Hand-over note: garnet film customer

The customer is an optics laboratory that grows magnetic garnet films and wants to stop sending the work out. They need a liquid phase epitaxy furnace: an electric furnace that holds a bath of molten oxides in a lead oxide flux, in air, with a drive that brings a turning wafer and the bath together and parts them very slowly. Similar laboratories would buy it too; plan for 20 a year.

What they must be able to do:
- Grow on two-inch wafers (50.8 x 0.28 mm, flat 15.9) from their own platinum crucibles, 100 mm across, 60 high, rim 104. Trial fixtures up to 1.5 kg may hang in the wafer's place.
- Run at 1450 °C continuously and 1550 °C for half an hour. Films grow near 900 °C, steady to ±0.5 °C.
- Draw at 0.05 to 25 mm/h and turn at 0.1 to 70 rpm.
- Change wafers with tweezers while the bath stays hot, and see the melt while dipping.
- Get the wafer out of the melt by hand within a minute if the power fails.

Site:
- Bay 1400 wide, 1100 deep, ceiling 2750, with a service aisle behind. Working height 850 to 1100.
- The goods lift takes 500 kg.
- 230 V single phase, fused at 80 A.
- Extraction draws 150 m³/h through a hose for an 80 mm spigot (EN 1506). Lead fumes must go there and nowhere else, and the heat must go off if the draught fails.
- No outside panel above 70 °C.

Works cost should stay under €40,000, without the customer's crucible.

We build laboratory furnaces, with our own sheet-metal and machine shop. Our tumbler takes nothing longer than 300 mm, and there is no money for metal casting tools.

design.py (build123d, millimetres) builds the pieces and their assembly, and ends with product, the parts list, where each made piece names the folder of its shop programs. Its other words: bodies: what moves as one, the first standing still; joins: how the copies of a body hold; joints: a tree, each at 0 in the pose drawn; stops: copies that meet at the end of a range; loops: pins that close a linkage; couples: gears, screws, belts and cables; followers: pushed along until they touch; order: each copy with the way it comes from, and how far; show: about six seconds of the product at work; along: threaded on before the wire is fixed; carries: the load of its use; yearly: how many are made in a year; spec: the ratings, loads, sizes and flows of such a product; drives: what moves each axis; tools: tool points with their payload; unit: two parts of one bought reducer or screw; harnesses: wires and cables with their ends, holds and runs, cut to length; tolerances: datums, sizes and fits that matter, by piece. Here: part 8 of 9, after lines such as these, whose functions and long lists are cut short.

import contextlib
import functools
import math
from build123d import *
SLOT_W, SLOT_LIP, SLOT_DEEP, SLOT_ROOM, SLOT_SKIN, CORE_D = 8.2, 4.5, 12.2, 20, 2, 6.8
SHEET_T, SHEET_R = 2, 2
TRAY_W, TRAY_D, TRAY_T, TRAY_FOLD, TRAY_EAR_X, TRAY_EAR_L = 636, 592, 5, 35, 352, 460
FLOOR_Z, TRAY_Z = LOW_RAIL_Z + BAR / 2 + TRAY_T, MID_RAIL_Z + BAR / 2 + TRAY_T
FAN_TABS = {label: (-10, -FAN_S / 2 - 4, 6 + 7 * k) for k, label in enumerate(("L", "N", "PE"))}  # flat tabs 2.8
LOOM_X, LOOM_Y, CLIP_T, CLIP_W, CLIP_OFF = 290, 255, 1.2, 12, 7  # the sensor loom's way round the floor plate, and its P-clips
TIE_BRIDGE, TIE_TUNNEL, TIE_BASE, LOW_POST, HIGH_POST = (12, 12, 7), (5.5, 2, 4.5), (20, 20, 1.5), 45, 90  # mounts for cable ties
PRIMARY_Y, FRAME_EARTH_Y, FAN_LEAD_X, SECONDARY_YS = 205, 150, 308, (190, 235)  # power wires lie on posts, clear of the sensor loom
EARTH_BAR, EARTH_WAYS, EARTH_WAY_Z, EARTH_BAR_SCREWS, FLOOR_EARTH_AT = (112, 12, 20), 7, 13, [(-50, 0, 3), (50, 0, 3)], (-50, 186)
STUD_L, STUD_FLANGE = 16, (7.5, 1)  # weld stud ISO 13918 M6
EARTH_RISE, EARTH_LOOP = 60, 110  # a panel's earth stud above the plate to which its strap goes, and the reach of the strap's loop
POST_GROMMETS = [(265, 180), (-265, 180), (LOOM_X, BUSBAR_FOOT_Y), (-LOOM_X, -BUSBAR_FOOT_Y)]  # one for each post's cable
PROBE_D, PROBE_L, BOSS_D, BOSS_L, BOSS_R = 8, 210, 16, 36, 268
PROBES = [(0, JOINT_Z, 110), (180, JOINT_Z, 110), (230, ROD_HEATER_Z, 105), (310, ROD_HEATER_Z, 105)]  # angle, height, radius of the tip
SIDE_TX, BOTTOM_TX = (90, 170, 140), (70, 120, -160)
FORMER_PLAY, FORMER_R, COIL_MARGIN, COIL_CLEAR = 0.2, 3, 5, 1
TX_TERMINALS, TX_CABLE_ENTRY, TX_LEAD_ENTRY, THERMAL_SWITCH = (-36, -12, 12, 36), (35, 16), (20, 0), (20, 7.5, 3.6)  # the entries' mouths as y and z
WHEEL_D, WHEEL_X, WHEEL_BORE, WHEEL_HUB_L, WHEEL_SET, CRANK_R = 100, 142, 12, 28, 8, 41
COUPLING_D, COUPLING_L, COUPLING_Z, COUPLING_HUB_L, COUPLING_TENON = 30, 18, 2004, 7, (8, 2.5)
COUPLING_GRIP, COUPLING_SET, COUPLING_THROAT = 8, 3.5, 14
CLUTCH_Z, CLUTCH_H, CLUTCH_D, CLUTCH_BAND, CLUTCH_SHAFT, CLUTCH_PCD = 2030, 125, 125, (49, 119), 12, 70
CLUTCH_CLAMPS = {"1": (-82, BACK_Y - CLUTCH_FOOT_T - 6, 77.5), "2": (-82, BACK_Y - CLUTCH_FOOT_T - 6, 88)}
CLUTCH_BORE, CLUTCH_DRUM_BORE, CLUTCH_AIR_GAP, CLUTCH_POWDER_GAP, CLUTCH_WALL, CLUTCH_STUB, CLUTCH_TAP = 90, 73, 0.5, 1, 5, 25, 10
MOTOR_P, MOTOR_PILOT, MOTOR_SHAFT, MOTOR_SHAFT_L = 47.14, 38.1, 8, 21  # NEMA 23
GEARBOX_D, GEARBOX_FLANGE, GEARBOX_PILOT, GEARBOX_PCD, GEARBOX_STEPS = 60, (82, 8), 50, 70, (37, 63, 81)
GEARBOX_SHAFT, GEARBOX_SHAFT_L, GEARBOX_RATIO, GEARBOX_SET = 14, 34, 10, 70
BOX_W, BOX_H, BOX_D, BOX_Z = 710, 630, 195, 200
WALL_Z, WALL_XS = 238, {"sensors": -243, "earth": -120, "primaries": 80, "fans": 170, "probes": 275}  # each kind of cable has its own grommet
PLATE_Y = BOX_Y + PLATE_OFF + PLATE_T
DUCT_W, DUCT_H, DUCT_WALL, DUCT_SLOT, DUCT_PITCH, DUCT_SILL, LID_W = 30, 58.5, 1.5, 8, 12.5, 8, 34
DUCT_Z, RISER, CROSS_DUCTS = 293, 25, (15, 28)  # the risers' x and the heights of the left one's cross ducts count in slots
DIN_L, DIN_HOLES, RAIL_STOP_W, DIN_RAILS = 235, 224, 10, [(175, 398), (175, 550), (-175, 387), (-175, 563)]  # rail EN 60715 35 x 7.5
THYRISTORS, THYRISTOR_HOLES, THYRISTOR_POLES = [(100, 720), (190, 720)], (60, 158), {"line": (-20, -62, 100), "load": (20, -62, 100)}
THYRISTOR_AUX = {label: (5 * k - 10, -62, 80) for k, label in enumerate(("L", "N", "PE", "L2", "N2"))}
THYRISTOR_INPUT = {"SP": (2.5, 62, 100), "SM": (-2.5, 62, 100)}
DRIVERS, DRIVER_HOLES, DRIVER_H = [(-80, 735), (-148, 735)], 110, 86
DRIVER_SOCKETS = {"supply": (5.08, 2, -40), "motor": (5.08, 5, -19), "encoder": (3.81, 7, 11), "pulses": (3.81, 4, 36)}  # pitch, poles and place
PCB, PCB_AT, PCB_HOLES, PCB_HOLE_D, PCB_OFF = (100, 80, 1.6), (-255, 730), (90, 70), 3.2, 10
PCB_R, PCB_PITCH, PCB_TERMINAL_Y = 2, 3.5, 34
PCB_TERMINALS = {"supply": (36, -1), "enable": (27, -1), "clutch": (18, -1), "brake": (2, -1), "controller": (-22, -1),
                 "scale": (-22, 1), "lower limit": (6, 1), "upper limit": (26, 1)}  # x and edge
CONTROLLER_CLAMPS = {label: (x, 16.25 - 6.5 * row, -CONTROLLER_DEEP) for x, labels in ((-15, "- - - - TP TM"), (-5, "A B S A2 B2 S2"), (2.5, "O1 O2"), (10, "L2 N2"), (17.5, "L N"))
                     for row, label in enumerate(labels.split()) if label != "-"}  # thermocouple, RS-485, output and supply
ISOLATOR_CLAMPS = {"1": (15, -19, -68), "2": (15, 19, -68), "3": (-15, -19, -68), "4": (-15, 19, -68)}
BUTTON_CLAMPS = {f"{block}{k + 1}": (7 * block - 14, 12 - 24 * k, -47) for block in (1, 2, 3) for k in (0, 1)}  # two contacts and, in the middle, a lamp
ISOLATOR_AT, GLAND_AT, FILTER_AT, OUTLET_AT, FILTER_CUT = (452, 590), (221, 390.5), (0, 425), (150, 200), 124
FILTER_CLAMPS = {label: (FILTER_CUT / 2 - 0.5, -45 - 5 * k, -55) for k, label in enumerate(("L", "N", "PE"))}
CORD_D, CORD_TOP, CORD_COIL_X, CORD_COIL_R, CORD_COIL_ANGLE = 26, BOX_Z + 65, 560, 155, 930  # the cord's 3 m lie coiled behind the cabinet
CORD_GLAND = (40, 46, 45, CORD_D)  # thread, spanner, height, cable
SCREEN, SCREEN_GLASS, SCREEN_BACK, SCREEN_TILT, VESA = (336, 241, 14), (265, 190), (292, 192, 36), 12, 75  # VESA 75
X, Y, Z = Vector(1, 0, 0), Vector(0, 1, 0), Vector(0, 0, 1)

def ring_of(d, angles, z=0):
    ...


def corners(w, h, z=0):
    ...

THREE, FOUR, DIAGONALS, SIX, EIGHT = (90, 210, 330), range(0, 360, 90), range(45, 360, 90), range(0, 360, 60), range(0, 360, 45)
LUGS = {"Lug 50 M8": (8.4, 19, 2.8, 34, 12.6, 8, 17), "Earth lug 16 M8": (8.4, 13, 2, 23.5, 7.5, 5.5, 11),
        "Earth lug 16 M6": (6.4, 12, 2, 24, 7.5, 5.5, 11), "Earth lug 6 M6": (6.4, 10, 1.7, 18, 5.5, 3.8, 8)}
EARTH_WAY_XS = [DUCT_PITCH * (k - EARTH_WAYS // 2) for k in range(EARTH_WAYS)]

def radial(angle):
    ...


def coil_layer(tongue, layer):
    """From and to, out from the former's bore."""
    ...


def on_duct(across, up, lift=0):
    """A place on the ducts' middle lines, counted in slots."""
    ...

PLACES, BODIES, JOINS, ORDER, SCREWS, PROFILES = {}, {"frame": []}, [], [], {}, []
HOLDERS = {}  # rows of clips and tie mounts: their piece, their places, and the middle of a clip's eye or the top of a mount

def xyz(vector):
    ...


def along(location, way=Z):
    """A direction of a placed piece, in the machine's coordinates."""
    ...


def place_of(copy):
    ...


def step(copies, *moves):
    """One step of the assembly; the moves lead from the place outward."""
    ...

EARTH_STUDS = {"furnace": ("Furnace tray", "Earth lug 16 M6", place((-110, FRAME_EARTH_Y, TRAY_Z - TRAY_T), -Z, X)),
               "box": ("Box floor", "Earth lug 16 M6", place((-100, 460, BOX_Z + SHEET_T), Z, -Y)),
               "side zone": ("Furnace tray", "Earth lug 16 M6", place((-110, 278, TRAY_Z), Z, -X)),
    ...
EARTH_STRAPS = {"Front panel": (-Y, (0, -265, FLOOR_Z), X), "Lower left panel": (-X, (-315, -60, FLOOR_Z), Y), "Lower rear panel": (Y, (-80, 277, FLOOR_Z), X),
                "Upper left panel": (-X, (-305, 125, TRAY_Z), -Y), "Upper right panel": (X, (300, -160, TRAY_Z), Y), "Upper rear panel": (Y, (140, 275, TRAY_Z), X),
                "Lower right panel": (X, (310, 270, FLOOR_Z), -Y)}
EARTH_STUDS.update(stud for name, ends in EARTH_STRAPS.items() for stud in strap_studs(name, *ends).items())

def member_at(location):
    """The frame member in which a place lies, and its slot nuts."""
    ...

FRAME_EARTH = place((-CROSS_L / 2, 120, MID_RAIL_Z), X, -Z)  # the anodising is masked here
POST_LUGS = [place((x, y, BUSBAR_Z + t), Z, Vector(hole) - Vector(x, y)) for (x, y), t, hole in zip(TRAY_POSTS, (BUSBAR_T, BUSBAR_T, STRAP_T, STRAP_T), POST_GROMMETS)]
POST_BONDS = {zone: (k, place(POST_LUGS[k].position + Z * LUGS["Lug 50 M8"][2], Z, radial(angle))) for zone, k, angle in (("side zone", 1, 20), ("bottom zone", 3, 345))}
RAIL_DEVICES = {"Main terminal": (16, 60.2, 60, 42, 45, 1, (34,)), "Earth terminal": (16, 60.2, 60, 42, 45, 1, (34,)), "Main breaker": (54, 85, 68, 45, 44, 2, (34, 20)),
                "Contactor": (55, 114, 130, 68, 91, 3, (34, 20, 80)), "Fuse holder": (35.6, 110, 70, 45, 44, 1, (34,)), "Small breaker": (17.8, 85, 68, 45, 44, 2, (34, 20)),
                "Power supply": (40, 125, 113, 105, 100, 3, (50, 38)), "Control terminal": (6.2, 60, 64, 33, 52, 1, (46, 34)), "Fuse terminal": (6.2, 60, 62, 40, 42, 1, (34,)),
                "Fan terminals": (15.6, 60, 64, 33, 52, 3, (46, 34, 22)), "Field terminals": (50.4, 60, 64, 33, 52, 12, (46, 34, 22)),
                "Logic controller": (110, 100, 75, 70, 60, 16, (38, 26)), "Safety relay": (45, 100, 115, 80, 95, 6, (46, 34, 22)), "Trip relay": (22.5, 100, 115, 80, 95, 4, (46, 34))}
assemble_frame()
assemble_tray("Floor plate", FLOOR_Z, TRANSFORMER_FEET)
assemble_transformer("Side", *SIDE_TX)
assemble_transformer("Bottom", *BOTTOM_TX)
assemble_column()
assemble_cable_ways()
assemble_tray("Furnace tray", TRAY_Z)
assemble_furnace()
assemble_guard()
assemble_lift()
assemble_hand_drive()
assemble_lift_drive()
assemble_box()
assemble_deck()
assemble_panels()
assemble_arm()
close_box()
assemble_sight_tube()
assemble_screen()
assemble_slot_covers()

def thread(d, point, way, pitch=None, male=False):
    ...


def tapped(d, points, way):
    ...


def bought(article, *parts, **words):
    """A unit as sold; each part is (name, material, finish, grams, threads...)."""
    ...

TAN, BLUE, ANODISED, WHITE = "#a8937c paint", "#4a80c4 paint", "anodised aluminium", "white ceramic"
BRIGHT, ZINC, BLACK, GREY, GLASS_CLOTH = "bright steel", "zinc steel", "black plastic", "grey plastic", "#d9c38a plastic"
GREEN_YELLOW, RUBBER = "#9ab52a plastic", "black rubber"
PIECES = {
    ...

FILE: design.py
    **bought("disc handwheel 100 with revolving handle, bore 12", ("Handwheel", "phenolic", BLACK, 210, thread(5, (0, -WHEEL_BORE / 2, WHEEL_SET), -Y * 9))),
    **bought("flanged sintered bush 10 x 16 x 10, flange 22 x 3", ("Flanged bush", "sintered bronze", "bronze", 12)),
    **bought("spring-applied brake 46 x 25, 0.5 N m, 24 V 6 W", ("Brake body", "steel", "blackened steel", 220), ("Brake rotor", "steel", "grey steel", 25)),
    **bought("Oldham coupling 30 x 18, bores 10 and 12, 4 N m",
             *[(f"Coupling {end} hub", "aluminium", ANODISED, 13, thread(4, (0, -COUPLING_D / 2, COUPLING_SET), Y * 9)) for end in ("lower", "upper")],
             ("Coupling disc", "POM", BLACK, 2)),
    **bought("magnetic powder clutch 6 N m, foot mounted, 24 V 20 W",
             ("Clutch frame", "die-cast aluminium", "black paint", 750, *tapped(5, ring_of(CLUTCH_PCD, DIAGONALS, CLUTCH_H), -Z * CLUTCH_TAP)),
             ("Clutch yoke", "steel", "chrome", 1900), ("Clutch coil", "copper", "copper", 400), ("Clutch drum", "steel", BRIGHT, 650),
             ("Clutch powder", "steel", "blackened steel", 20), ("Clutch rotor", "steel", BRIGHT, 475), ("Clutch bearing", "bearing steel", "ground steel", 11)),
    **bought("strain wave reducer, cup component set 32, 160 to 1, 137 N m", ("Circular spline", "cast iron", "blackened steel", 445), ("Flexspline", "alloy steel", BRIGHT, 178),
             ("Wave generator", "bearing steel", BRIGHT, 267)),
    **bought("rotary shaft seal 30 x 47 x 7, type A, nbr", ("Lip seal", "rubber", RUBBER, 15.8)),
    **bought("bore circlip DIN 472 47 x 1.75, groove 49.5 x 1.85", ("Circlip 47", "spring steel", "blackened steel", 6.5), flexible=True),
    **bought("bore circlip DIN 472 35 x 1.5, groove 37 x 1.6", ("Circlip 35", "spring steel", "blackened steel", 3.3), flexible=True),
    **bought("shaft circlip DIN 471 17 x 1, groove 16.2 x 1.1", ("Circlip 17", "spring steel", "blackened steel", 0.9), flexible=True),
    **bought("shaft circlip DIN 471 14 x 1, groove 13.4 x 1.1", ("Circlip 14", "spring steel", "blackened steel", 0.65), flexible=True),
    **bought("parallel key DIN 6885 A 5 x 5 x 14", ("Wave key", "steel C45", BRIGHT, 2.5)),
    **bought("flush grease nipple M6, DIN 3405 A", ("Grease nipple", "mild steel", ZINC, 1.6, thread(6, Z * 0, -Z * 5, male=True))),
    **bought("closed-loop stepper motor NEMA 23, 0.9 N m, 24 V 3 A, with encoder",
             ("Motor body", "steel", "light grey paint", 660), ("Motor encoder", "abs", BLACK, 70), ("Motor shaft", "steel", BRIGHT, 24)),
    **bought("planetary gearbox 60, 10 to 1, 15 N m, for NEMA 23", ("Gearbox case", "steel", BRIGHT, 640),
             ("Gearbox adapter", "aluminium", "black paint", 300, *tapped(4, corners(MOTOR_P, MOTOR_P, GEARBOX_STEPS[2]), -Z * 10)),
             ("Gearbox shaft", "steel", BRIGHT, 110), ("Gearbox hub", "steel", BRIGHT, 80, thread(4, (0, -MOTOR_SHAFT / 2, GEARBOX_SET), -Y * 6))),
    **bought("snap-in filter fan 148 with shaded-pole motor, for a cut-out of 124, 55 m3/h, 230 V 19 W", ("Filter fan", "abs", GREY, 660), ("Inlet louvre", "abs", GREY, 125),
             ("Filter fan rotor", "steel hub with pa6 blades", "dark grey plastic", 209), ("Inlet mat", "polyester felt", "white felt", 3)),
    **bought("snap-in outlet filter 148 for a cut-out of 124", ("Outlet filter", "abs", GREY, 120), ("Outlet louvre", "abs", GREY, 125),
             ("Outlet mat", "polyester felt", "white felt", 3)),
    **bought(f"nylon cable gland with lock nut, M40 x 1.5, for a cord of {CORD_D}", ("Gland seal", "rubber CR", RUBBER, 4),
             ("Gland", "pa6", GREY, 54, thread(40, Z * 0, -Z * 9, 1.5, True)), ("Gland nut", "pa6", GREY, 7, thread(40, Z * 0, Z * 7, 1.5))),
    **bought(f"top-hat rail EN 60715 35 x 7.5, {DIN_L} long", ("Din rail", "mild steel", ZINC, 90)),
    **bought("end stop for a 35 mm rail", ("Rail stop", "pa6", GREY, 9, thread(3, Z * 5.7, Z * 8.3))),
    **bought("rail terminal 35 mm2 125 A", ("Main terminal", "pa6", GREY, 41)),
    **bought("earth rail terminal 35 mm2, green and yellow", ("Earth terminal", "pa6", GREEN_YELLOW, 75)),
    **bought("two-level rail terminal 4 mm2 32 A, with plug-in bridges", ("Control terminal", "pa6", GREY, 16)),
    **bought("fused rail terminal 4 mm2 with a fuse 5 x 20", ("Fuse terminal", "pa6", BLACK, 14)),
    **bought("strip of 3 three-level rail terminals 2.5 mm2, L, N and PE with an earthing foot, with plug-in bridges", ("Fan terminals", "pa6", GREY, 55)),
    **bought("strip of 12 three-level rail terminals 1.5 mm2, with plug-in bridges", ("Field terminals", "pa6", GREY, 150)),
    **bought("insulated comb busbar for two breakers of 1 pole and neutral, 80 A", ("Comb busbar", "pa6", GREY, 8)),
    **bought("circuit breaker 2-pole C80 230 V", ("Main breaker", "pa6", "white plastic", 400)),
    **bought("circuit breaker 1-pole and neutral C6 230 V", ("Small breaker", "pa6", "white plastic", 115)),
    **bought("contactor 3-pole 65 A, coil 24 V DC", ("Contactor", "pa6", GREY, 555)),
    **bought("rail fuse holder with semiconductor fuse 22 x 58, 690 V", ("Fuse holder", "pa6", "white plastic", 210)),
    **bought("rail power supply 24 V 5 A 120 W", ("Power supply", "aluminium", "aluminium", 432)),
    **bought("safety relay 24 V with manual reset, 3 NO contacts 6 A and 1 NC for signalling", ("Safety relay", "pa6", "yellow plastic", 320)),
    **bought("safety relay 24 V with manual reset, 2 NO contacts 6 A and 1 NC for signalling", ("Trip relay", "pa6", "yellow plastic", 190)),
    **bought("compact PLC with two pulse axes, a counter input and RS-485, 24 V 12 W", ("Logic controller", "abs", GREY, 415)),
    **bought("thyristor power controller, phase angle with current limit, 230 V 60 A", ("Thyristor unit", "aluminium", "black paint", 1700)),
    **bought("closed-loop stepper driver 24 V 4 A", ("Stepper driver", "aluminium", "black paint", 280)),
    **bought("panel temperature controller 48 x 48 for type B, 230 V, 4 to 20 mA and relay outputs, RS-485",
             ("Controller", "abs", BLACK, 110), ("Controller clamp", "pa6", "white plastic", 7)),
    **bought("panel isolator switch 2-pole 80 A 230 V, lockable",
             ("Isolator knob", "pa6", "red plastic", 70, thread(22, Z * 0, -Z * 14, 1.5, True)), ("Isolator body", "pa6", GREY, 280, thread(22, -Z * SHEET_T, -Z * 14, 1.5))),
    **bought("coded magnetic safety door switch 24 V, 2 NC", ("Door switch", "pbt", "red plastic", 30)),
    **bought("actuator magnet for a coded door switch", ("Door magnet", "pbt", "red plastic", 18)),
    **bought("self-adhesive EPDM foam lip seal 10 x 5", ("Door seal", "EPDM foam", RUBBER, 30)),
    **bought("weld-on lift-off hinge 12 x 60 with welding ridges, 30 kg a pair", ("Hinge pin half", "mild steel S235", TAN, 32), ("Hinge socket half", "mild steel S235", TAN, 19)),
    **bought("slotted shoulder screw DIN 923 M6 x 4, shoulder 8", ("Shoulder screw", "steel", ZINC, 6.5, thread(6, Z * 0, -Z * 9, male=True))),
    **bought("cam lock 19 x 17, cam 45, 2 keys", ("Lock barrel", "zinc die-cast", "chrome", 20, thread(19, Z * 0, -Z * 16, 1, True)),
             ("Lock plug", "zinc die-cast", "chrome", 15), ("Lock cam", "mild steel", ZINC, 15), ("Lock nut", "mild steel", ZINC, 3, thread(19, Z * 0, Z * 3, 1))),
    **bought("gas spring monitor arm with friction torque hinges, 2 to 6 kg, VESA 75",
             ("Screen base", "die-cast aluminium", "black paint", 290), ("Screen knuckle", "die-cast aluminium", "black paint", 300),
             ("Screen arm", "die-cast aluminium", "polished aluminium", 560), ("Screen arm cover", "abs", BLACK, 60), ("Screen link", "die-cast aluminium", "black paint", 330),
             ("Screen head", "die-cast aluminium", "black paint", 190), ("Screen yoke", "die-cast aluminium", "black paint", 110), ("Screen plate", "mild steel", "black paint", 260)),
    **bought("touch panel computer 13 inch, 24 V 25 W, VESA 75",
             ("Computer case", "aluminium", "black paint", 2500, *tapped(4, corners(VESA, VESA), Z * 8)), ("Computer screen", "glass", "#3f8fe0 plastic", 300)),
}


# Supplies and what they feed
# 230 V 57 A by the cord 3 x 25 mm2, which the building fuses at 80 A: terminals X1, isolator Q0, main breaker Q1 (C80), then
#   contactor KM, fuse F1 (63 A), thyristor unit T1, side transformer; 66 V 145 A by the busbars to the eight U heaters in series
#   contactor KM, fuse F2 (20 A), thyristor unit T2, bottom transformer; 19 V 145 A to the three rod heaters in series
#   breaker F3 (C6), 0.4 A: terminals X2, both cabinet fans and the filter fan
#   breaker F4 (C6), 1.5 A: power supplies G1 and G2, the thyristor units' firing circuits, and the controllers; C1 and C3 set the thyristor units,
#   C2 and C4 are the over-temperature cut-outs, each with the thermocouple of its number
# 24 V 5 A from G1, through safety relay K1 and terminals X5: driver 1 for the lift motor and driver 2 for the rotation motor
# 24 V 5 A from G2, by terminals X3: logic controller, both relays, the interface board for clutch, brake, limit sensors and scale head,
#   fuse F5 (1 A) for the sensors and fuse F6 (2 A) for the touch computer; the 0 V of both supplies is earthed
#   safety relay K1: the stop button and the door switch, in two channels, open its three contacts: the drivers' supply, the contactor's coil, and the board's
#   enable loop, which feeds clutch and brake; so the brake falls in, the clutch lets go of the reducer, and the handwheel can wind the wafer out against the brake
#   trip relay K2: the suction switch, cover sensor 1, the transformers' two thermal switches and both cut-outs, in series, open a second contact in the contactor's
#   coil circuit; lift and rotation run on. Each relay reports to the logic controller by its NC contact, and has a contact of the lit reset button
#   cover sensors 2 and 3 see the shutters' tabs; until both are swung aside, the logic controller neither lowers by motor nor lets the brake go
# One RS-485 line links the touch computer, the logic controller, C1 and C3. Cables from outside the box end on terminals X4, whose plug-in bridges join
#   the neighbours that carry one net. The screens of the thermocouples' and the scale's cables are earthed in the box only
# Earth: cord, X1, bar on the mounting plate; from there the box and the bar on the floor plate; from that the frame, the furnace tray and the deck;
#   the door and the seven panels by straps; one pole of each transformer's secondary to the furnace tray; fans and thyristor units by X2's earthing foot
# The bottom zone takes its 145 A only on the ramp: its controller caps the current at 70 A, 4 W/cm2 on the rods, above 1400 C
HARNESSES, TERMINALS = [], {}
MAINS_AMPS, SIDE_AMPS, BOTTOM_AMPS, HEATER_AMPS, CONTROL_AMPS, FAN_AMPS, MOTOR_AMPS, CLUTCH_AMPS, BRAKE_AMPS, COMPUTER_AMPS = 57, 44, 13, 145, 1.5, 0.13, 3, 0.83, 0.25, 1.1
SIGNAL_AMPS, EARTH_STRAP_L, BOX_FITTED = 0.02, 270, "Door switch-1"
PANEL_WIRE = "1 mm2 600 V"  # mains and 24 V share the ducts


def point_on(copy, point):
    return (place_of(copy) * Pos(Vector(point))).position


def copy_at(name, location):
    distances = [(other.position - location.position).length for other in PLACES[name]]
    return f"{name}-{distances.index(min(distances)) + 1}"


def terminals(tag, copy, out, points):
    """Names a device's clamps; their mouths, and the way out of them, are in its own coordinates."""
    TERMINALS.update({f"{tag}.{label}": (copy, point_on(copy, point), along(place_of(copy), out)) for label, point in points.items() if label != "-"})


def rail_terminals(tag, copy, upper, lower):
    """The clamps of a rail device's two sides, from the box's middle outward; a bar parts the tiers."""
    w, h, *_, poles, tiers = RAIL_DEVICES[copy.rsplit("-", 1)[0]]
    outward = -math.copysign(1, place_of(copy).position.X)
    for side, rows in ((1, upper), (-1, lower)):
        terminals(tag, copy, Y * side, {label: (outward * ((k + 0.5) * w / poles - w / 2), side * h / 2, depth)
                                        for row, depth in zip(rows.split("|"), tiers) for k, label in enumerate(row.split())})


def strip_rows(levels, count):
    return "|".join(" ".join(f"{level}{k + 1}" for k in range(count)) for level in levels)


def name_terminals():
    for device in (("X1L", "Main terminal-1", "2", "1"), ("X1N", "Main terminal-2", "2", "1"), ("X1PE", "Earth terminal-1", "2", "1"),
                   ("Q1", "Main breaker-1", "1 3", "2 4|2B 4B"), ("KM", "Contactor-1", "- 3 5", "- 4 6|- 4B 6B|A1 A2"),
                   *[(f"F{k}", f"Fuse holder-{k}", "2", "1") for k in (1, 2)], *[(f"F{k + 2}", f"Small breaker-{k}", "N2 2|N2B 2B", "|N1 1") for k in (1, 2)],
                   *[(f"F{k + 4}", f"Fuse terminal-{k}", "2", "1") for k in (1, 2)], *[(f"G{k}", f"Power supply-{k}", "P - M", "L N PE|L2 N2") for k in (1, 2)],
                   ("X2", "Fan terminals-1", strip_rows(("L", "N", "PE"), 3), strip_rows(("FL", "FN", "FPE"), 3)),
                   *[(f"X3/{k}" if k <= 8 else f"X5/{k - 8}", f"Control terminal-{k}", "P|M", "PB|MB") for k in range(1, 11)],
                   ("X4", "Field terminals-1", strip_rows("ABC", 12), strip_rows(("FA", "FB", "FC"), 12)),
                   ("K1", "Safety relay-1", "- - - - 33 24|- - - - 34 41|- - - - - 42", "A1 A2 S11 S12 S21 S22|13 14 23 - S33 S34"),
                   ("K2", "Trip relay-1", "13|- - 41 42", "A1 A2 S12|14 - S33 S34"),
                   ("PLC", "Logic controller-1", "P1 Q1 Q2 - P2 Q3 Q4 - - - - I7 I8 I9 I10|I1 I5 M1 - I2 I6 M2 A2 B2 S2 - Q5 Q6 P3 M3",
                    "P M - - - - I3 I4 - Q7|- - - - - - - - - M4 - - - A B S")):
        rail_terminals(*device)
    terminals("Q0", "Isolator body-1", -Z, ISOLATOR_CLAMPS)
    terminals("Stop", "Stop contacts-1", -Z, BUTTON_CLAMPS)
    terminals("Reset", "Reset contacts-1", -Z, BUTTON_CLAMPS)
    terminals("Clutch", "Clutch frame-1", -X, CLUTCH_CLAMPS)
    terminals("Fan 3", "Filter fan-1", X, FILTER_CLAMPS)
    for k in (1, 2):
        terminals(f"T{k}", f"Thyristor unit-{k}", -Y, {**THYRISTOR_POLES, **THYRISTOR_AUX})
        terminals(f"T{k}", f"Thyristor unit-{k}", Y, THYRISTOR_INPUT)
        terminals(f"Fan {k}", f"Fan frame-{k}", -X, FAN_TABS)
        # poles 1 and 4 are the secondary's, 2 and 3 the primary's
        terminals(f"TX{k}", f"Transformer terminals-{k}", Y, {str(pole): (x, *TX_CABLE_ENTRY) for pole, x in enumerate(TX_TERMINALS, 1)})
        terminals(f"TX{k}", f"Transformer terminals-{k}", -Z, {f"W{pole}": (x, *TX_LEAD_ENTRY) for pole, x in enumerate(TX_TERMINALS, 1)})
    for k in range(1, len(PROBES) + 1):
        terminals(f"C{k}", f"Controller-{k}", -Z, CONTROLLER_CLAMPS)
        terminals(f"TC{k}", f"Thermocouple-{k}", -X, {label: (-3, y, PROBE_L + 17) for label, y in (("P", 8), ("M", -8))})
    for tag, copy in (("Floor bar", "Earth bar-1"), ("Box bar", "Earth bar-2")):
        for side, mark in ((-1, ""), (1, "R")):
            terminals(tag, copy, Y * side, {f"{mark}{k}": (x, side * EARTH_BAR[1] / 2, EARTH_WAY_Z) for k, x in enumerate(EARTH_WAY_XS, 1)})


class Harness:
    """Ends and holds, the runs between them, and the wires and cables that lie in these."""

    def __init__(self, name, after):
        self.nodes, self.ports = {}, {}
        self.data = {"name": name, "after": after, "ends": {}, "holds": {}, "runs": [], "wires": [], "cables": []}
        HARNESSES.append(self.data)

    def node(self, table, name, at, way, key, **words):
        self.nodes[name] = Vector(at), Vector(way).normalized()
        self.data[table][name] = {**words, "at": xyz(at), key: xyz(self.nodes[name][1])}
        return name

    def end(self, name, at, out, **words):
        return self.node("ends", name, at, out, "out", **words)

    def hold(self, name, at, way, **words):
        """With no words, it is a breakout."""
        return self.node("holds", name, at, way, "along", **words)

    def end_on(self, name, copy, by, at, out, **words):
        """Its place is given in the copy's coordinates."""
        return self.end(name, point_on(copy, at), along(place_of(copy), out), on=copy, by=by, **words)

    def clamps(self, tag, labels, by="ferrule", x=None, **words):
        """One end for the wires that go into these clamps of a device; they gather at their middle, or at this x."""
        pins = {label: TERMINALS[f"{tag}.{label}"][1] for label in labels.split()}
        (copy, _, out), middle = TERMINALS[f"{tag}.{labels.split()[0]}"], sum(pins.values(), Vector()) / len(pins)
        at = (middle.X if x is None else x, middle.Y, middle.Z)
        name = self.end(f"{tag} {'+'.join(pins)}", at, out, on=copy, by=by, pins={label: xyz(pin) for label, pin in pins.items()}, **words)
        self.ports.update({f"{tag}.{label}": f"{name}.{label}" for label in pins})
        return name

    def lug(self, name, piece, location, on_copy):
        *_, reach, d, _, _ = LUGS[piece]
        return self.end(name, (location * Pos(reach, 0, d / 2 + 0.1)).position, along(location, X), on=on_copy, drawn=copy_at(piece, location), by=f"ring {piece.split()[-1]}")

    def stud(self, name):
        _, piece, location = EARTH_STUDS[name]
        return self.lug(f"{name} stud", piece, location * Pos(0, 0, STUD_FLANGE[1]), copy_at("Earth stud", location))

    def board(self, ref, name):
        x, edge = PCB_TERMINALS[name]
        self.nodes[ref] = point_on("Interface board-1", (x, edge * (PCB_TERMINAL_Y + 4), PCB[2] + 3)), Z * edge
        self.data["ends"][ref] = {"board": "Interface board-1", "ref": ref, "out": xyz(Z * edge)}
        return ref

    def driver_plug(self, number, socket):
        pitch, poles, y = DRIVER_SOCKETS[socket]
        return self.end_on(f"Driver {number} {socket}", f"Stepper driver-{number}", f"pluggable {pitch} {poles}", (0, y, DRIVER_H), Z, row=xyz(Z), keyed="coding pins")

    def held(self, row, *bundles):
        """The holds of a row of clips, or of tie mounts with bundles so thick."""
        piece, places, seat = HOLDERS[row]
        bundles = [*bundles, *bundles[-1:] * len(places)] or [0] * len(places)
        return [self.hold(f"{row} {k}", (location * Pos(seat + Z * (d / 2))).position, along(location, X), **{"tie" if d else "by": copy_at(piece, location)})
                for k, (location, d) in enumerate(zip(places, bundles), 1)]

    def way(self, steps):
        """Each step is an end or a hold, a point, a move that sets x, y or z, or a distance along the end or hold before it, or else after it."""
        via = []
        for before, step, after in zip((None, *steps), steps, (*steps[1:], None)):
            if isinstance(step, str):
                here = self.nodes[step][0]
            elif isinstance(step, dict):
                here = Vector(*[step.get(axis, value) for axis, value in zip("xyz", here)])
            elif isinstance(step, (int, float)):
                at, way = self.nodes[before if isinstance(before, str) else after]
                here = at + way * step
            else:
                here = Vector(step)
            via.append(step if isinstance(step, str) else here)
        return via

    def run(self, steps, length, **words):
        via = [entry for step in self.way(steps) for entry in ([step, length] if isinstance(step, str) else [xyz(step)])]
        self.data["runs"].append({"via": via[:-1], **words})

    def dress(self, *steps, duct=None, **words):
        """Bent by hand along its steps, which give its length."""
        self.run(steps, 0, **({"in": duct} if duct else {"dressed": True}), **words)

    def hang(self, length, *steps, **words):
        """Free to take its own shape."""
        self.run(steps, length, **words)

    def taut(self, start, end, **words):
        self.hang(math.ceil((self.nodes[end][0] - self.nodes[start][0]).length), start, end, **words)

    def wire(self, net, start, end, size, amps=None):
        """From and to are clamps, or ends with or without their pin."""
        self.data["wires"].append([net, *[self.ports.get(pin, pin if "." in pin else f"{pin}.1") for pin in (start, end)], size, *([amps] if amps else [])])

    def single(self, net, size, amps, *steps, duct=None):
        """One wire with a run of its own; its first and last step may name a clamp."""
        start, end = [self.clamps(*step.split(".")) if "." in step else step for step in (steps[0], steps[-1])]
        self.dress(start, *steps[1:-1], end, duct=duct)
        self.wire(net, steps[0], steps[-1], size, amps)

    def cable(self, kind, d, start, end, cores):
        """Its cores, each (net, colour, amps), go to the two ends' clamps in turn, or to their pins 1, 2, 3."""
        pins = [list(self.data["ends"][name].get("pins", map(str, range(1, len(cores) + 1)))) for name in (start, end)]
        self.data["cables"].append({"kind": kind, "d": d, "from": start, "to": end, "cores": [[net, a, b, *rest] for (net, *rest), a, b in zip(cores, *pins)]})


# ---------------------------------------------------------------- the box's ducts; a slot is (across, up)
def way_home(across, up):
    """The slots from one in a duct to the ducts' lower right corner."""
    slots = [(across, up)]
    while (across, up) != (RISER, 0):
        if up == 0:
            across += 1
        elif abs(across) < RISER:
            across -= 1
        else:
            up -= 1
        slots.append((across, up))
    return slots


def duct_way(start, end):
    out, back = way_home(*start), way_home(*end)
    fork = next(slot for slot in out if slot in back)
    return out[:out.index(fork)] + back[back.index(fork)::-1]


def duct_of(across, up):
    return "Bottom duct-1" if up == 0 else f"Riser duct-{1 + (across < 0)}" if abs(across) == RISER else f"Cross duct-{CROSS_DUCTS.index(up) + 1}"


def in_lane(lane, across, up):
    aside, height = LANES[lane]
    return on_duct(across, up, height).position + Vector(aside * (abs(across) == RISER), 0, aside * (up in (0, *CROSS_DUCTS)))


# places in a duct's section: aside from its middle, and above the plate; cables that only cross a duct pass between mains and 24 V
LANES = {"earth": (5, 12), "box earth": (-5, 12), "mains": (7, 21), "coils": (-7, 21), "control": (0, 46)}
CROSSING_Y, CONTROL_Y = PLATE_Y + 33.5, PLATE_Y + LANES["control"][1]
SLOTS = {slot: on_duct(*slot).position for end in [(-5, up) for up in CROSS_DUCTS] + [(RISER, CROSS_DUCTS[-1])] for slot in way_home(*end)}


class DuctHarness(Harness):
    """Its trunk lies in one lane of the ducts, and its branches leave by their slots."""

    def __init__(self, name, lane):
        super().__init__(name, BOX_FITTED)
        self.lane, self.branches, self.strips = lane, [], {}

    def sheathed(self, kind, d, size, jacket, cores):
        """A cable whose jacket ends at two slots of the trunk; gives the wires as which its cores, each (net, from, to, colour, amps), go on from there."""
        for name, (slot, way) in jacket.items():
            self.strips[slot] = [self.node("ends", name, in_lane(self.lane, *slot), way, "along", by="strip")]
        self.cable(kind, d, *jacket, [(net, colour, amps) for net, _, _, colour, amps in cores])
        return [(net, f"{name}.{k}", clamp, f"{size} {colour}", amps) for k, (net, *clamps, colour, amps) in enumerate(cores, 1) for name, clamp in zip(jacket, clamps)]

    def branch(self, slot, *steps):
        """From an end or a breakout to a slot."""
        self.branches.append((slot, self.way(steps)))

    def down_from_board(self, ref, name, across):
        self.branch((across, CROSS_DUCTS[1]), self.board(ref, name), 14, (across * DUCT_PITCH, CONTROL_Y, 662))

    def straight_in(self, labels):
        """Branches for the clamps that face a duct, one from each device to each slot."""
        groups = {}
        for label in labels:
            _, point, out = TERMINALS[label]
            slot = min((slot for slot in SLOTS if (SLOTS[slot] - point).dot(out) > 0 and abs(slot[0]) < RISER), key=lambda slot: (SLOTS[slot] - point).length)
            groups.setdefault((label.split(".")[0], slot), []).append(label.split(".")[1])
        for (tag, slot), pins in groups.items():
            _, point, out = TERMINALS[f"{tag}.{pins[0]}"]
            mouth = in_lane(self.lane, *slot)
            if abs(point.Z - SLOTS[slot].Z) > 1.5 * DUCT_W:
                self.branch(slot, self.clamps(tag, " ".join(pins)), 12, (mouth.X, mouth.Y, (SLOTS[slot] - out * (DUCT_W / 2 + 6)).Z))
            else:
                self.branch(slot, self.clamps(tag, " ".join(pins), x=mouth.X), 24 if self.lane == "mains" else 19)

    def lay(self, wires):
        self.straight_in([pin for wire in wires for pin in wire[1:3] if pin in TERMINALS and pin not in self.ports])
        for wire in wires:
            self.wire(*wire)
        used = [slot for slot, _ in self.branches]
        links = {frozenset(pair) for slot in used for way in [duct_way(slot, used[0])] for pair in zip(way, way[1:])}
        forks = [slot for slot in SLOTS if used.count(slot) + sum(slot in link for link in links) > 2]
        for slot in forks:
            self.hold(f"slot {slot[0]}/{slot[1]}", in_lane(self.lane, *slot), Z if abs(slot[0]) == RISER else X)
        stops = {**self.strips, **{slot: [f"slot {slot[0]}/{slot[1]}"] for slot in forks}}
        for slot, steps in self.branches:
            if slot in forks:
                self.dress(*steps, *stops[slot])
            else:
                stops[slot] = [*steps, in_lane(self.lane, *slot)]
        for slot in stops:
            way = duct_way(slot, used[0])
            way = way[:next((k + 1 for k in range(1, len(way)) if way[k] in stops), 0)]
            if way:
                bends = [in_lane(self.lane, *here) for before, here, after in zip(way, way[1:], way[2:]) if before[0] != after[0] and before[1] != after[1]]
                self.in_ducts(way, *stops[slot], *bends, *stops[way[-1]][::-1])

    def in_ducts(self, slots, *steps):
        """A run that lies mostly in one duct is named after it; between the close-set branches of a cross duct the trunk is only dressed."""
        points, ducts = [self.nodes[step][0] if isinstance(step, str) else step for step in self.way(steps)], [duct_of(*slot) for slot in slots[1:]]
        duct, length = max(ducts, key=ducts.count), sum((b - a).length for a, b in zip(points, points[1:]))
        self.dress(*steps, duct=duct if ducts.count(duct) * DUCT_PITCH > max(0.56 * length, 3 * DUCT_PITCH * duct.startswith("Cross")) else None)


def through_wall(name, y):
    return WALL_XS[name], y, WALL_Z

# ---------------------------------------------------------------- mains and heating
def wire_supply():
    """The cord is H07RN-F, 3 m, with no plug."""
    cord = Harness("Supply cord", BOX_FITTED)
    low, middle = CORD_D / 2 + 0.5, Vector(CORD_COIL_X, GLAND_AT[1] + CORD_COIL_R)
    coil = [middle + radial(angle - 90) * CORD_COIL_R + Z * (low + (CORD_D + 1) * angle / 360) for angle in range(0, CORD_COIL_ANGLE + 1, 30)]
    free = cord.end("building", coil[-1], coil[-2] - coil[-1], by="open")
    sheath = cord.node("ends", "sheath", (*GLAND_AT, CORD_TOP), Z, "along", by="strip")
    gland = cord.hold("gland", (*GLAND_AT, BOX_Z - 5 / 8 * CORD_GLAND[2]), Z, by="Gland seal-1")
    cord.taut(sheath, gland)
    cord.hang(2950, gland, dict(z=low + 25), (GLAND_AT[0] + 120, GLAND_AT[1], low), *coil[:-1], free)
    cores = [("L_IN", "brown", MAINS_AMPS), ("N_IN", "blue", MAINS_AMPS), ("PE", "green-yellow")]
    cord.cable("3x25 rubber cable", CORD_D, free, sheath, cores)
    for k, (tag, (net, colour, *amps)) in enumerate(zip(("X1L", "X1N", "X1PE"), cores), 1):
        end = cord.clamps(tag, "1")
        cord.dress(sheath, 15, *([35] if amps else [dict(x=240, y=379, z=318), (*xyz(cord.nodes[end][0])[:2], 345)]), end)  # the earth core's bow lets it pull out last
        cord.wire(net, f"{sheath}.{k}", f"{tag}.1", f"25 mm2 {colour}", *amps)

    mains = Harness("Mains", "Isolator body-1")
    live, neutral = "25 mm2 brown silicone", "25 mm2 blue silicone"
    mains.single("L_IN", live, MAINS_AMPS, "X1L.2", 37, (256, 467, 520), 31, "Q0.1")
    mains.single("N_IN", neutral, MAINS_AMPS, "X1N.2", 30, (256, 437, 505), 31, "Q0.3")
    mains.single("L_ON", live, MAINS_AMPS, "Q0.2", 29, 42, "Q1.1")
    mains.single("N_ON", neutral, MAINS_AMPS, "Q0.4", 22, 40, "Q1.3")
    mains.single("L", live, MAINS_AMPS, "Q1.2", 14, 14, "KM.3")
    mains.single("N", neutral, MAINS_AMPS, "Q1.4", 14, 14, "KM.5")
    mains.single("L", "10 mm2 brown silicone", CONTROL_AMPS + 3 * FAN_AMPS, "Q1.2B", 34, 34, "F4.1")
    mains.single("N", "10 mm2 blue silicone", CONTROL_AMPS + 3 * FAN_AMPS, "Q1.4B", 24, 24, "F4.N1")
    mains.single("L_HEAT", "16 mm2 brown silicone", SIDE_AMPS, "KM.4B", 28, 30, "F1.1")
    mains.single("L_HEAT", "10 mm2 brown silicone", BOTTOM_AMPS, "KM.4", 25, 27, "F2.1")
    mains.single("L_SIDE", "16 mm2 brown silicone", SIDE_AMPS, "F1.2", 70, 60, "T1.line")
    mains.single("L_BOTTOM", "4 mm2 brown silicone", BOTTOM_AMPS, "F2.2", 25, (150, 454.5, 520), 60, "T2.line")


def wire_primaries():
    """Each pair stays together from the box's duct to its transformer."""
    h = Harness("Primaries", BOX_FITTED)
    x, (upper, lower), (post,) = WALL_XS["primaries"], h.held("loads", 12), h.held("primaries", 15)
    h.dress(h.clamps("T1", "load"), 45, -35, upper)
    h.dress(h.clamps("T2", "load"), 25, (145, 475, 620), (80, 472, 595), -25, upper)
    pairs, neutrals = h.hold("pairs", (x, CROSSING_Y, WALL_Z + 32), -Z), h.hold("neutrals", (150, CROSSING_Y, DUCT_Z), -X)
    h.dress(upper, lower, 25, (64, CROSSING_Y, 335), -25, pairs)
    for pole in ("6", "6B"):
        h.dress(h.clamps("KM", pole), dict(y=CROSSING_Y, z=DUCT_Z), neutrals)
    h.dress(neutrals, dict(x=x), pairs, duct="Bottom duct-1")
    h.dress(pairs, 32, post)
    side, bottom = h.hold("side", (SIDE_TX[2], PRIMARY_Y, 325), Z), h.hold("bottom", (BOTTOM_TX[2], PRIMARY_Y, 285), Z)
    h.dress(post, 60, -25, side)
    h.dress(post, 73, *h.held("bottom primary", 9), dict(x=BOTTOM_TX[2]), bottom)
    for k, fork, net, size, amps, neutral in ((1, side, "SIDE", 16, SIDE_AMPS, "6"), (2, bottom, "BOTTOM", 4, BOTTOM_AMPS, "6B")):
        for pole in "23":
            end = h.clamps(f"TX{k}", pole)
            h.dress(end, dict(y=PRIMARY_Y), fork)
        h.wire(f"{net}_PRIMARY", f"T{k}.load", f"TX{k}.3", f"{size} mm2 brown silicone", amps)
        h.wire("N_HEAT", f"KM.{neutral}", f"TX{k}.2", f"{size} mm2 blue silicone", amps)


def wire_windings():
    """Flexible tails, brazed to the windings and varnished with them."""
    for k, (zone, (tongue, stack, x), size, amps) in enumerate((("Side", SIDE_TX, 16, SIDE_AMPS), ("Bottom", BOTTOM_TX, 4, BOTTOM_AMPS)), 1):
        h = Harness(f"{zone} windings", f"@{zone.lower()} transformer")
        for pole, net in enumerate((f"{zone.upper()}_RETURN", "N_HEAT", f"{zone.upper()}_PRIMARY", f"{zone.upper()}_HEAT"), 1):
            layer = "primary" if pole in (2, 3) else "secondary"
            out = stack / 2 + FORMER_R + max(coil_layer(tongue, layer)) - 5
            tail = h.end(f"tail {pole}", (x + TX_TERMINALS[pole - 1], out, FLOOR_Z + 2 * tongue - COIL_MARGIN), Z, on=f"{zone} {layer}-1", by="lead")
            h.single(net, f"{size if layer == 'primary' else 35} mm2 white silicone", amps if layer == "primary" else HEATER_AMPS, tail, tongue / 7, tongue / 7 + 5, f"TX{k}.W{pole}")


def wire_secondaries():
    h = Harness("Secondaries", "Lug 50 M8-4")
    lugs = [h.lug(f"post {k}", "Lug 50 M8", lug, f"Insulator-{k}") for k, lug in enumerate(POST_LUGS, 1)]
    size, z = "50 mm2 red silicone", TRAY_Z - TRAY_T - LOW_POST - 6
    drops = [(lug, dict(x=x, y=y), dict(z=z)) for lug, (x, y) in zip(lugs, POST_GROMMETS)]
    h.single("SIDE_HEAT", size, HEATER_AMPS, *drops[0], 40, "TX1.4")
    h.single("SIDE_RETURN", size, HEATER_AMPS, *drops[1], -20, *h.held("side secondary", 12), 20, 45, "TX1.1")
    h.single("BOTTOM_HEAT", size, HEATER_AMPS, *drops[2], *h.held("rear secondary", 12), dict(x=BOTTOM_TX[2] + TX_TERMINALS[3]), 55, "TX2.4")
    h.single("BOTTOM_RETURN", size, HEATER_AMPS, *drops[3], *h.held("left secondary", 12), 25, (-LOOM_X, 160, 331), 40, "TX2.1")
    for zone, (k, location) in POST_BONDS.items():
        ends = h.lug(f"{zone} pole", "Earth lug 16 M8", location, f"Insulator-{k + 1}"), h.stud(zone)
        h.hang(95, *ends)
        h.wire(f"{zone.split()[0].upper()}_RETURN>PE", *ends, "16 mm2 green-yellow silicone")


def wire_earths():
    h, size = Harness("Earthing", BOX_FITTED), "16 mm2 green-yellow"
    entry = in_lane("earth", RISER, 13)
    h.single("PE", size, None, "X1PE.2", dict(z=entry.Z), dict(x=270, y=entry.Y), entry, in_lane("earth", RISER, 0), in_lane("earth", 3, 0), "Box bar.1", duct="Bottom duct-1")
    box = h.stud("box")
    h.single("PE", size, None, "Box bar.6", in_lane("box earth", -2, 0), in_lane("box earth", -8, 0), dict(z=h.nodes[box][0].Z), box)
    h.single("PE", size, None, "Box bar.7", in_lane("earth", -3, 0), dict(x=WALL_XS["earth"]), dict(z=WALL_Z), through_wall("earth", 290), (-75, 228, WALL_Z - 12), 36, "Floor bar.R2")
    h.single("PE", size, None, h.stud("furnace"), dict(x=FLOOR_EARTH_AT[0] + EARTH_WAY_XS[4]), 30, "Floor bar.5")
    frame, (first, second) = h.lug("frame", "Earth lug 16 M8", FRAME_EARTH, member_at(FRAME_EARTH * Pos(0, 0, -SLOT_LIP))[0][0]), h.held("frame earth", 7)
    h.single("PE", size, None, frame, dict(z=h.nodes[first][0].Z), -20, first, second, dict(x=FLOOR_EARTH_AT[0] + EARTH_WAY_XS[2]), 30, "Floor bar.3")
    # a strap's loop lets its panel come off, or the door open, far enough to undo the nut
    for name, way in {**{name: way for name, (_, _, way) in EARTH_STRAPS.items()}, "Box door": -Z}.items():
        strap = Harness(f"{name} strap", "@" + {"Box shell": "box"}.get(EARTH_STUDS[f"{name} foot"][0], EARTH_STUDS[f"{name} foot"][0].lower()))
        foot, head = strap.stud(f"{name} foot"), strap.stud(name)
        strap.hang(EARTH_STRAP_L, foot, (strap.nodes[foot][0] + strap.nodes[head][0]) / 2 + way * EARTH_LOOP, head)
        strap.wire("PE", foot, head, "6 mm2 green-yellow flex")


def wire_control_mains():
    h = DuctHarness("Control mains", "mains")
    fork, upper = h.hold("breakers", (241, 383, 618), X), h.hold("units", (250, 425, 640), Y)
    h.branch((RISER, 26), fork, (285, in_lane("mains", RISER, 26).Y, 618))
    h.dress(h.clamps("F3", "N2 2"), 25, fork)
    h.dress(h.clamps("F4", "N2 2 N2B 2B"), fork)
    h.dress(fork, dict(z=640), upper)
    h.branch((RISER, 13), h.clamps("X2", "L1 N1 PE2 PE3"), 27, dict(x=285, y=in_lane("mains", RISER, 13).Y))
    second, first = h.clamps("T2", "L N PE L2 N2"), h.clamps("T1", "L N PE L2 N2")
    under = h.hold("thyristors", h.nodes[second][0] - Z * 18, X)
    h.dress(upper, under)
    h.dress(second, under)
    h.dress(first, 18, under)
    backs = {k: h.clamps(f"C{k}", "L N L2 N2" if k < 4 else "L N") for k in (3, 1, 2, 4)}
    forks = {k: h.hold(f"controller {k}", h.nodes[backs[k]][0] - X * 16, Z) for k in (3, 1, 2)}
    h.dress(forks[3], -30, upper)
    h.dress(forks[3], forks[1])
    h.dress(forks[1], 22, 22, forks[2])
    h.dress(backs[4], 16, forks[2])
    for k, fork in forks.items():
        h.dress(backs[k], fork)
    chain = ["F4.2 F4.N2", "T1.L T1.N", "T1.L2 T1.N2", "T2.L T2.N", "T2.L2 T2.N2", "C3.L C3.N", "C3.L2 C3.N2", "C1.L C1.N", "C1.L2 C1.N2", "C2.L C2.N", "C2.L2 C2.N2", "C4.L C4.N"]
    pairs = [("CONTROL", start, end, 0.3) for start, end in zip(chain[::2], chain[1::2])]
    pairs += [("CONTROL", "G1.L2 G1.N2", "G2.L G2.N", 0.6), ("FANS", "F3.2 F3.N2", "X2.L1 X2.N1", 3 * FAN_AMPS)]
    earths = [("PE", "X2.PE2", "T1.PE"), ("PE", "X2.PE3", "T2.PE"), ("PE", "Box bar.2", "G1.PE"), ("PE", "Box bar.3", "G2.PE"), ("PE>GND", "Box bar.4", "X3/5.MB")]
    h.lay([*[(f"{pole}_{net}", a, b, f"{PANEL_WIRE} {colour}", amps) for net, start, end, amps in pairs
             for pole, colour, a, b in zip("LN", ("brown", "blue"), start.split(), end.split())],
           *[(*earth, f"{PANEL_WIRE} green-yellow") for earth in earths],
           # the power supplies' feed is sheathed on its way to the box's 24 V side
           *h.sheathed("grey 2x1 600 V cable", 6.1, PANEL_WIRE, {"upper jacket": ((RISER, 23), Z), "lower jacket": ((-5, 0), -X)},
                       [("L_CONTROL", "F4.2B", "G1.L", "brown", 1.2), ("N_CONTROL", "F4.N2B", "G1.N", "blue", 1.2)])])


def wire_fans():
    h = Harness("Fans", BOX_FITTED)
    (base,), (own,), (corner,), (rear, front) = h.held("fan leads", 12), h.held("filter fan", 6), h.held("fans", 11), h.held("under fans", 11, 6)
    fork = h.hold("terminals", (261, CROSSING_Y + 1, DUCT_Z + 7), Z)
    h.dress(base, 42, -52, fork)
    h.dress(base, -52, through_wall("fans", 385), through_wall("fans", 267), corner, 110, -35, rear)
    h.dress(rear, front)
    fans = [h.clamps(f"Fan {k}", "L N PE", by) for k, by in ((1, "spade 2.8"), (2, "spade 2.8"), (3, "ferrule"))]
    for fan, post in zip(fans, (front, rear)):  # these loops let the panel come off
        h.hang(185, post, h.nodes[fan][0] + Vector(-5, -85, -5), fan)
    h.dress(fans[2], 32, -25, own, 45, base)
    for k, fan in enumerate(fans, 1):
        end = h.clamps("X2", f"FL{k} FN{k} FPE{k}")
        h.dress(end, 30, fork)
        h.cable("3x0.75 cable", 5.7, end, fan, [("L_FANS", "brown", FAN_AMPS), ("N_FANS", "blue", FAN_AMPS), ("PE", "green-yellow")])


# ---------------------------------------------------------------- 24 V, safety circuits and data
def control_wires(*wires):
    """Each is (net, from, to), and its amps unless it is a signal."""
    return [(net, start, end, f"{PANEL_WIRE} {'blue-white' if net == 'GND' else 'dark blue'}", *(amps or [SIGNAL_AMPS])) for net, start, end, *amps in wires]


def wire_relay_outputs():
    """All in the upper cross duct."""
    h = DuctHarness("Relay outputs", "control")
    for k, across in ((1, -9), (2, -14)):
        h.branch((across, CROSS_DUCTS[1]), h.driver_plug(k, "supply"), 25, dict(x=across * DUCT_PITCH), dict(y=CONTROL_Y, z=668))
    h.down_from_board("J8", "enable", -22)
    h.lay(control_wires(*[(net, f"X5/{k}.{level}", f"Driver {k} supply.{pin}", 2) for k in (1, 2) for net, level, pin in (("DRIVES_ON", "P", 1), ("GND", "M", 2))],
                        ("+24V", "J8.2", "K1.33", CLUTCH_AMPS + BRAKE_AMPS), ("COILS", "K1.34", "J8.1", CLUTCH_AMPS + BRAKE_AMPS), ("COIL_SAFE", "K1.24", "K2.13", 0.4),
                        ("24V", "PLC.P1", "K1.41"), ("STOPPED", "K1.42", "PLC.I1"), ("24V", "PLC.P2", "K2.41"), ("TRIPPED", "K2.42", "PLC.I2")))


def wire_control():
    h = DuctHarness("Control", "control")
    h.down_from_board("J1", "supply", -23)
    h.branch((RISER, 18), h.clamps("Reset", "11 12 21 22 31 32", after="Reset contacts-1"), 22, dict(y=CONTROL_Y))
    upper, lower = h.clamps("C2", "O1 O2"), h.clamps("C4", "O1 O2")
    fork = h.hold("cut-outs", h.nodes[lower][0] - X * 16, Z)
    h.dress(upper, 16, fork)
    h.dress(lower, fork)
    h.branch((RISER, CROSS_DUCTS[1]), fork, -42, dict(x=285, y=CONTROL_Y))
    wires = control_wires(
        ("DRIVES_24V", "G1.P", "K1.13", 4), ("DRIVES_ON", "K1.14", "X5/1.PB", 4), ("GND", "G1.M", "X5/1.MB", 4), ("GND", "X3/8.M", "X5/2.MB"),
        ("24V", "G2.P", "X3/1.P", 3.7), ("GND", "G2.M", "X3/1.M", 3.7), ("24V>INLET", "X3/5.P", "J1.1", 1.3), ("GND", "X3/5.M", "J1.2", 1.3),
        ("24V", "X3/2.P", "K1.A1", 0.15), ("GND", "X3/2.M", "K1.A2", 0.15), ("24V", "X3/3.P", "K2.A1", 0.1), ("GND", "X3/3.M", "K2.A2", 0.1),
        ("24V", "X3/4.P", "PLC.P", 0.5), ("GND", "X3/4.M", "PLC.M", 0.5), ("GND", "X3/7.M", "X4.C1", 1.3),
        ("24V", "X3/7.PB", "F5.1", 0.15), ("SENSORS_24V", "F5.2", "X4.A1", 0.15), ("24V", "X3/8.PB", "F6.1", COMPUTER_AMPS), ("COMPUTER_24V", "F6.2", "X4.A7", COMPUTER_AMPS),
        ("24V", "X3/6.P", "K1.23", 0.4), ("COIL_ON", "K2.14", "KM.A1", 0.4), ("GND", "X3/1.MB", "KM.A2", 0.4),
        ("STOP_1_OUT", "K1.S11", "X4.A9"), ("STOP_2_OUT", "K1.S21", "X4.B9"), ("STOP_1_IN", "X4.A12", "K1.S12"), ("STOP_2_IN", "X4.B12", "K1.S22"),
        ("SHUTTER_1", "X4.B1", "PLC.I3"), ("SHUTTER_2", "X4.B2", "PLC.I4"), ("BOTTOM_COOL", "C4.O2", "C2.O1"))
    # one cable with numbered cores goes through the box's mains side to the reset button and the cut-outs
    cores = [("RESET_1_OUT", "K1.S33", "Reset.11"), ("RESET_1_IN", "K1.S34", "Reset.12"), ("RESET_2_OUT", "K2.S33", "Reset.31"), ("RESET_2_IN", "K2.S34", "Reset.32"),
             ("LAMP", "PLC.Q7", "Reset.21"), ("GND", "PLC.M4", "Reset.22"), ("WINDINGS_COOL", "X4.A6", "C4.O1"), ("NO_TRIP", "K2.S12", "C2.O2")]
    jacket = {"left jacket": ((-RISER, 13), Z), "right jacket": ((RISER, 17), Z)}
    h.lay(wires + h.sheathed("grey 8x0.75 600 V cable", 8.5, "0.75 mm2 600 V", jacket, [(*core, "black", SIGNAL_AMPS) for core in cores]))


RS_485 = [("RS485_A", "white", SIGNAL_AMPS), ("RS485_B", "blue", SIGNAL_AMPS), ("SCREEN", "screen")]
COMPUTER_CORES = [RS_485[2], ("COMPUTER_24V", "red", COMPUTER_AMPS), ("GND", "black", COMPUTER_AMPS), *RS_485[:2]]  # M12 pins 1 to 5


def signal_cores(nets):
    """Coloured to DIN 47100."""
    return [(net, colour, SIGNAL_AMPS) for net, colour in zip(nets, ("white", "brown", "green", "yellow", "grey", "pink", "blue", "red"))]


def wire_data():
    """These cables only cross the ducts."""
    h, bus = Harness("Data", BOX_FITTED), ("violet 2x0.25 screened twisted-pair cable", 4.5)
    ends = h.clamps("X4", "A8 B8 C8"), h.clamps("PLC", "A B S", x=-20 * DUCT_PITCH)
    h.dress(ends[0], 12, 60, ends[1])
    h.cable(*bus, *ends, RS_485)
    ends, (left, right) = (h.clamps("PLC", "A2 B2 S2", x=-16 * DUCT_PITCH), h.clamps("C1", "A B S")), h.held("data", 4.5)
    h.dress(ends[0], dict(z=h.nodes[left][0].Z), -45, left, right, 45, dict(x=260, y=h.nodes[ends[1]][0].Y), 31, ends[1])
    h.cable(*bus, *ends, RS_485)
    ends = h.clamps("C1", "A2 B2 S2"), h.clamps("C3", "A2 B2 S2")
    h.dress(ends[0], 31, 31, ends[1])
    h.cable(*bus, *ends, RS_485)
    ends = h.clamps("PLC", "I7 I8 I9 I10 Q5 Q6 P3 M3", x=-19 * DUCT_PITCH), h.board("J7", "controller")
    h.dress(ends[0], 25, 22, ends[1])
    h.cable("grey 8x0.14 twisted-pair cable", 4.9, *ends, signal_cores(("A_COUNT", "B_COUNT", "LOWER_FREE", "UPPER_FREE", "CLUTCH_ON", "BRAKE_ON", "+24V", "GND")))
    for k, (axis, pins, across, x) in enumerate((("LIFT", "Q1 Q2 I5 M1", -13, -119), ("TURN", "Q3 Q4 I6 M2", -15, -15 * DUCT_PITCH)), 1):
        ends = h.clamps("PLC", pins, x=across * DUCT_PITCH), h.driver_plug(k, "pulses")
        h.dress(ends[0], *[60, dict(x=x)] * (k == 1), (x, CROSSING_Y, 715), (x, 475, h.nodes[ends[1]][0].Z), 35, ends[1])
        h.cable("grey 4x0.25 twisted-pair cable", 4.8, *ends, signal_cores((f"{axis}_STEP", f"{axis}_WAY", f"{axis}_ALARM", "GND")))
    for controller, unit, net, out, rise in (("C1", "T1", "SIDE", 13, 24), ("C3", "T2", "BOTTOM", 21, 15)):
        ends = h.clamps(controller, "O1 O2"), h.clamps(unit, "SP SM")
        h.dress(ends[0], out, dict(z=h.nodes[ends[1]][0].Z + rise), rise, ends[1], cover="twisted")
        h.wire(f"{net}_SET", f"{controller}.O1", f"{unit}.SP", f"{PANEL_WIRE} white", SIGNAL_AMPS)
        h.wire(f"{net}_SET_RETURN", f"{controller}.O2", f"{unit}.SM", f"{PANEL_WIRE} grey", SIGNAL_AMPS)


def wire_door_switch():
    h = Harness("Door switch", BOX_FITTED)
    switch, (base,), end = h.end_on("switch", "Door switch-1", "lead", (0, 5, 20), -Y), h.held("door switch", 5), h.clamps("X4", "FA11 FA12 FB11 FB12")
    h.dress(switch, 15, -20, base, 20, (h.nodes[end][0].X, CROSSING_Y, h.nodes[base][0].Z), dict(z=DUCT_Z + 20), end)
    h.cable("4x0.25 cable", 4.8, switch, end, signal_cores(("STOP_1_MID", "STOP_1_IN", "STOP_2_MID", "STOP_2_IN")))
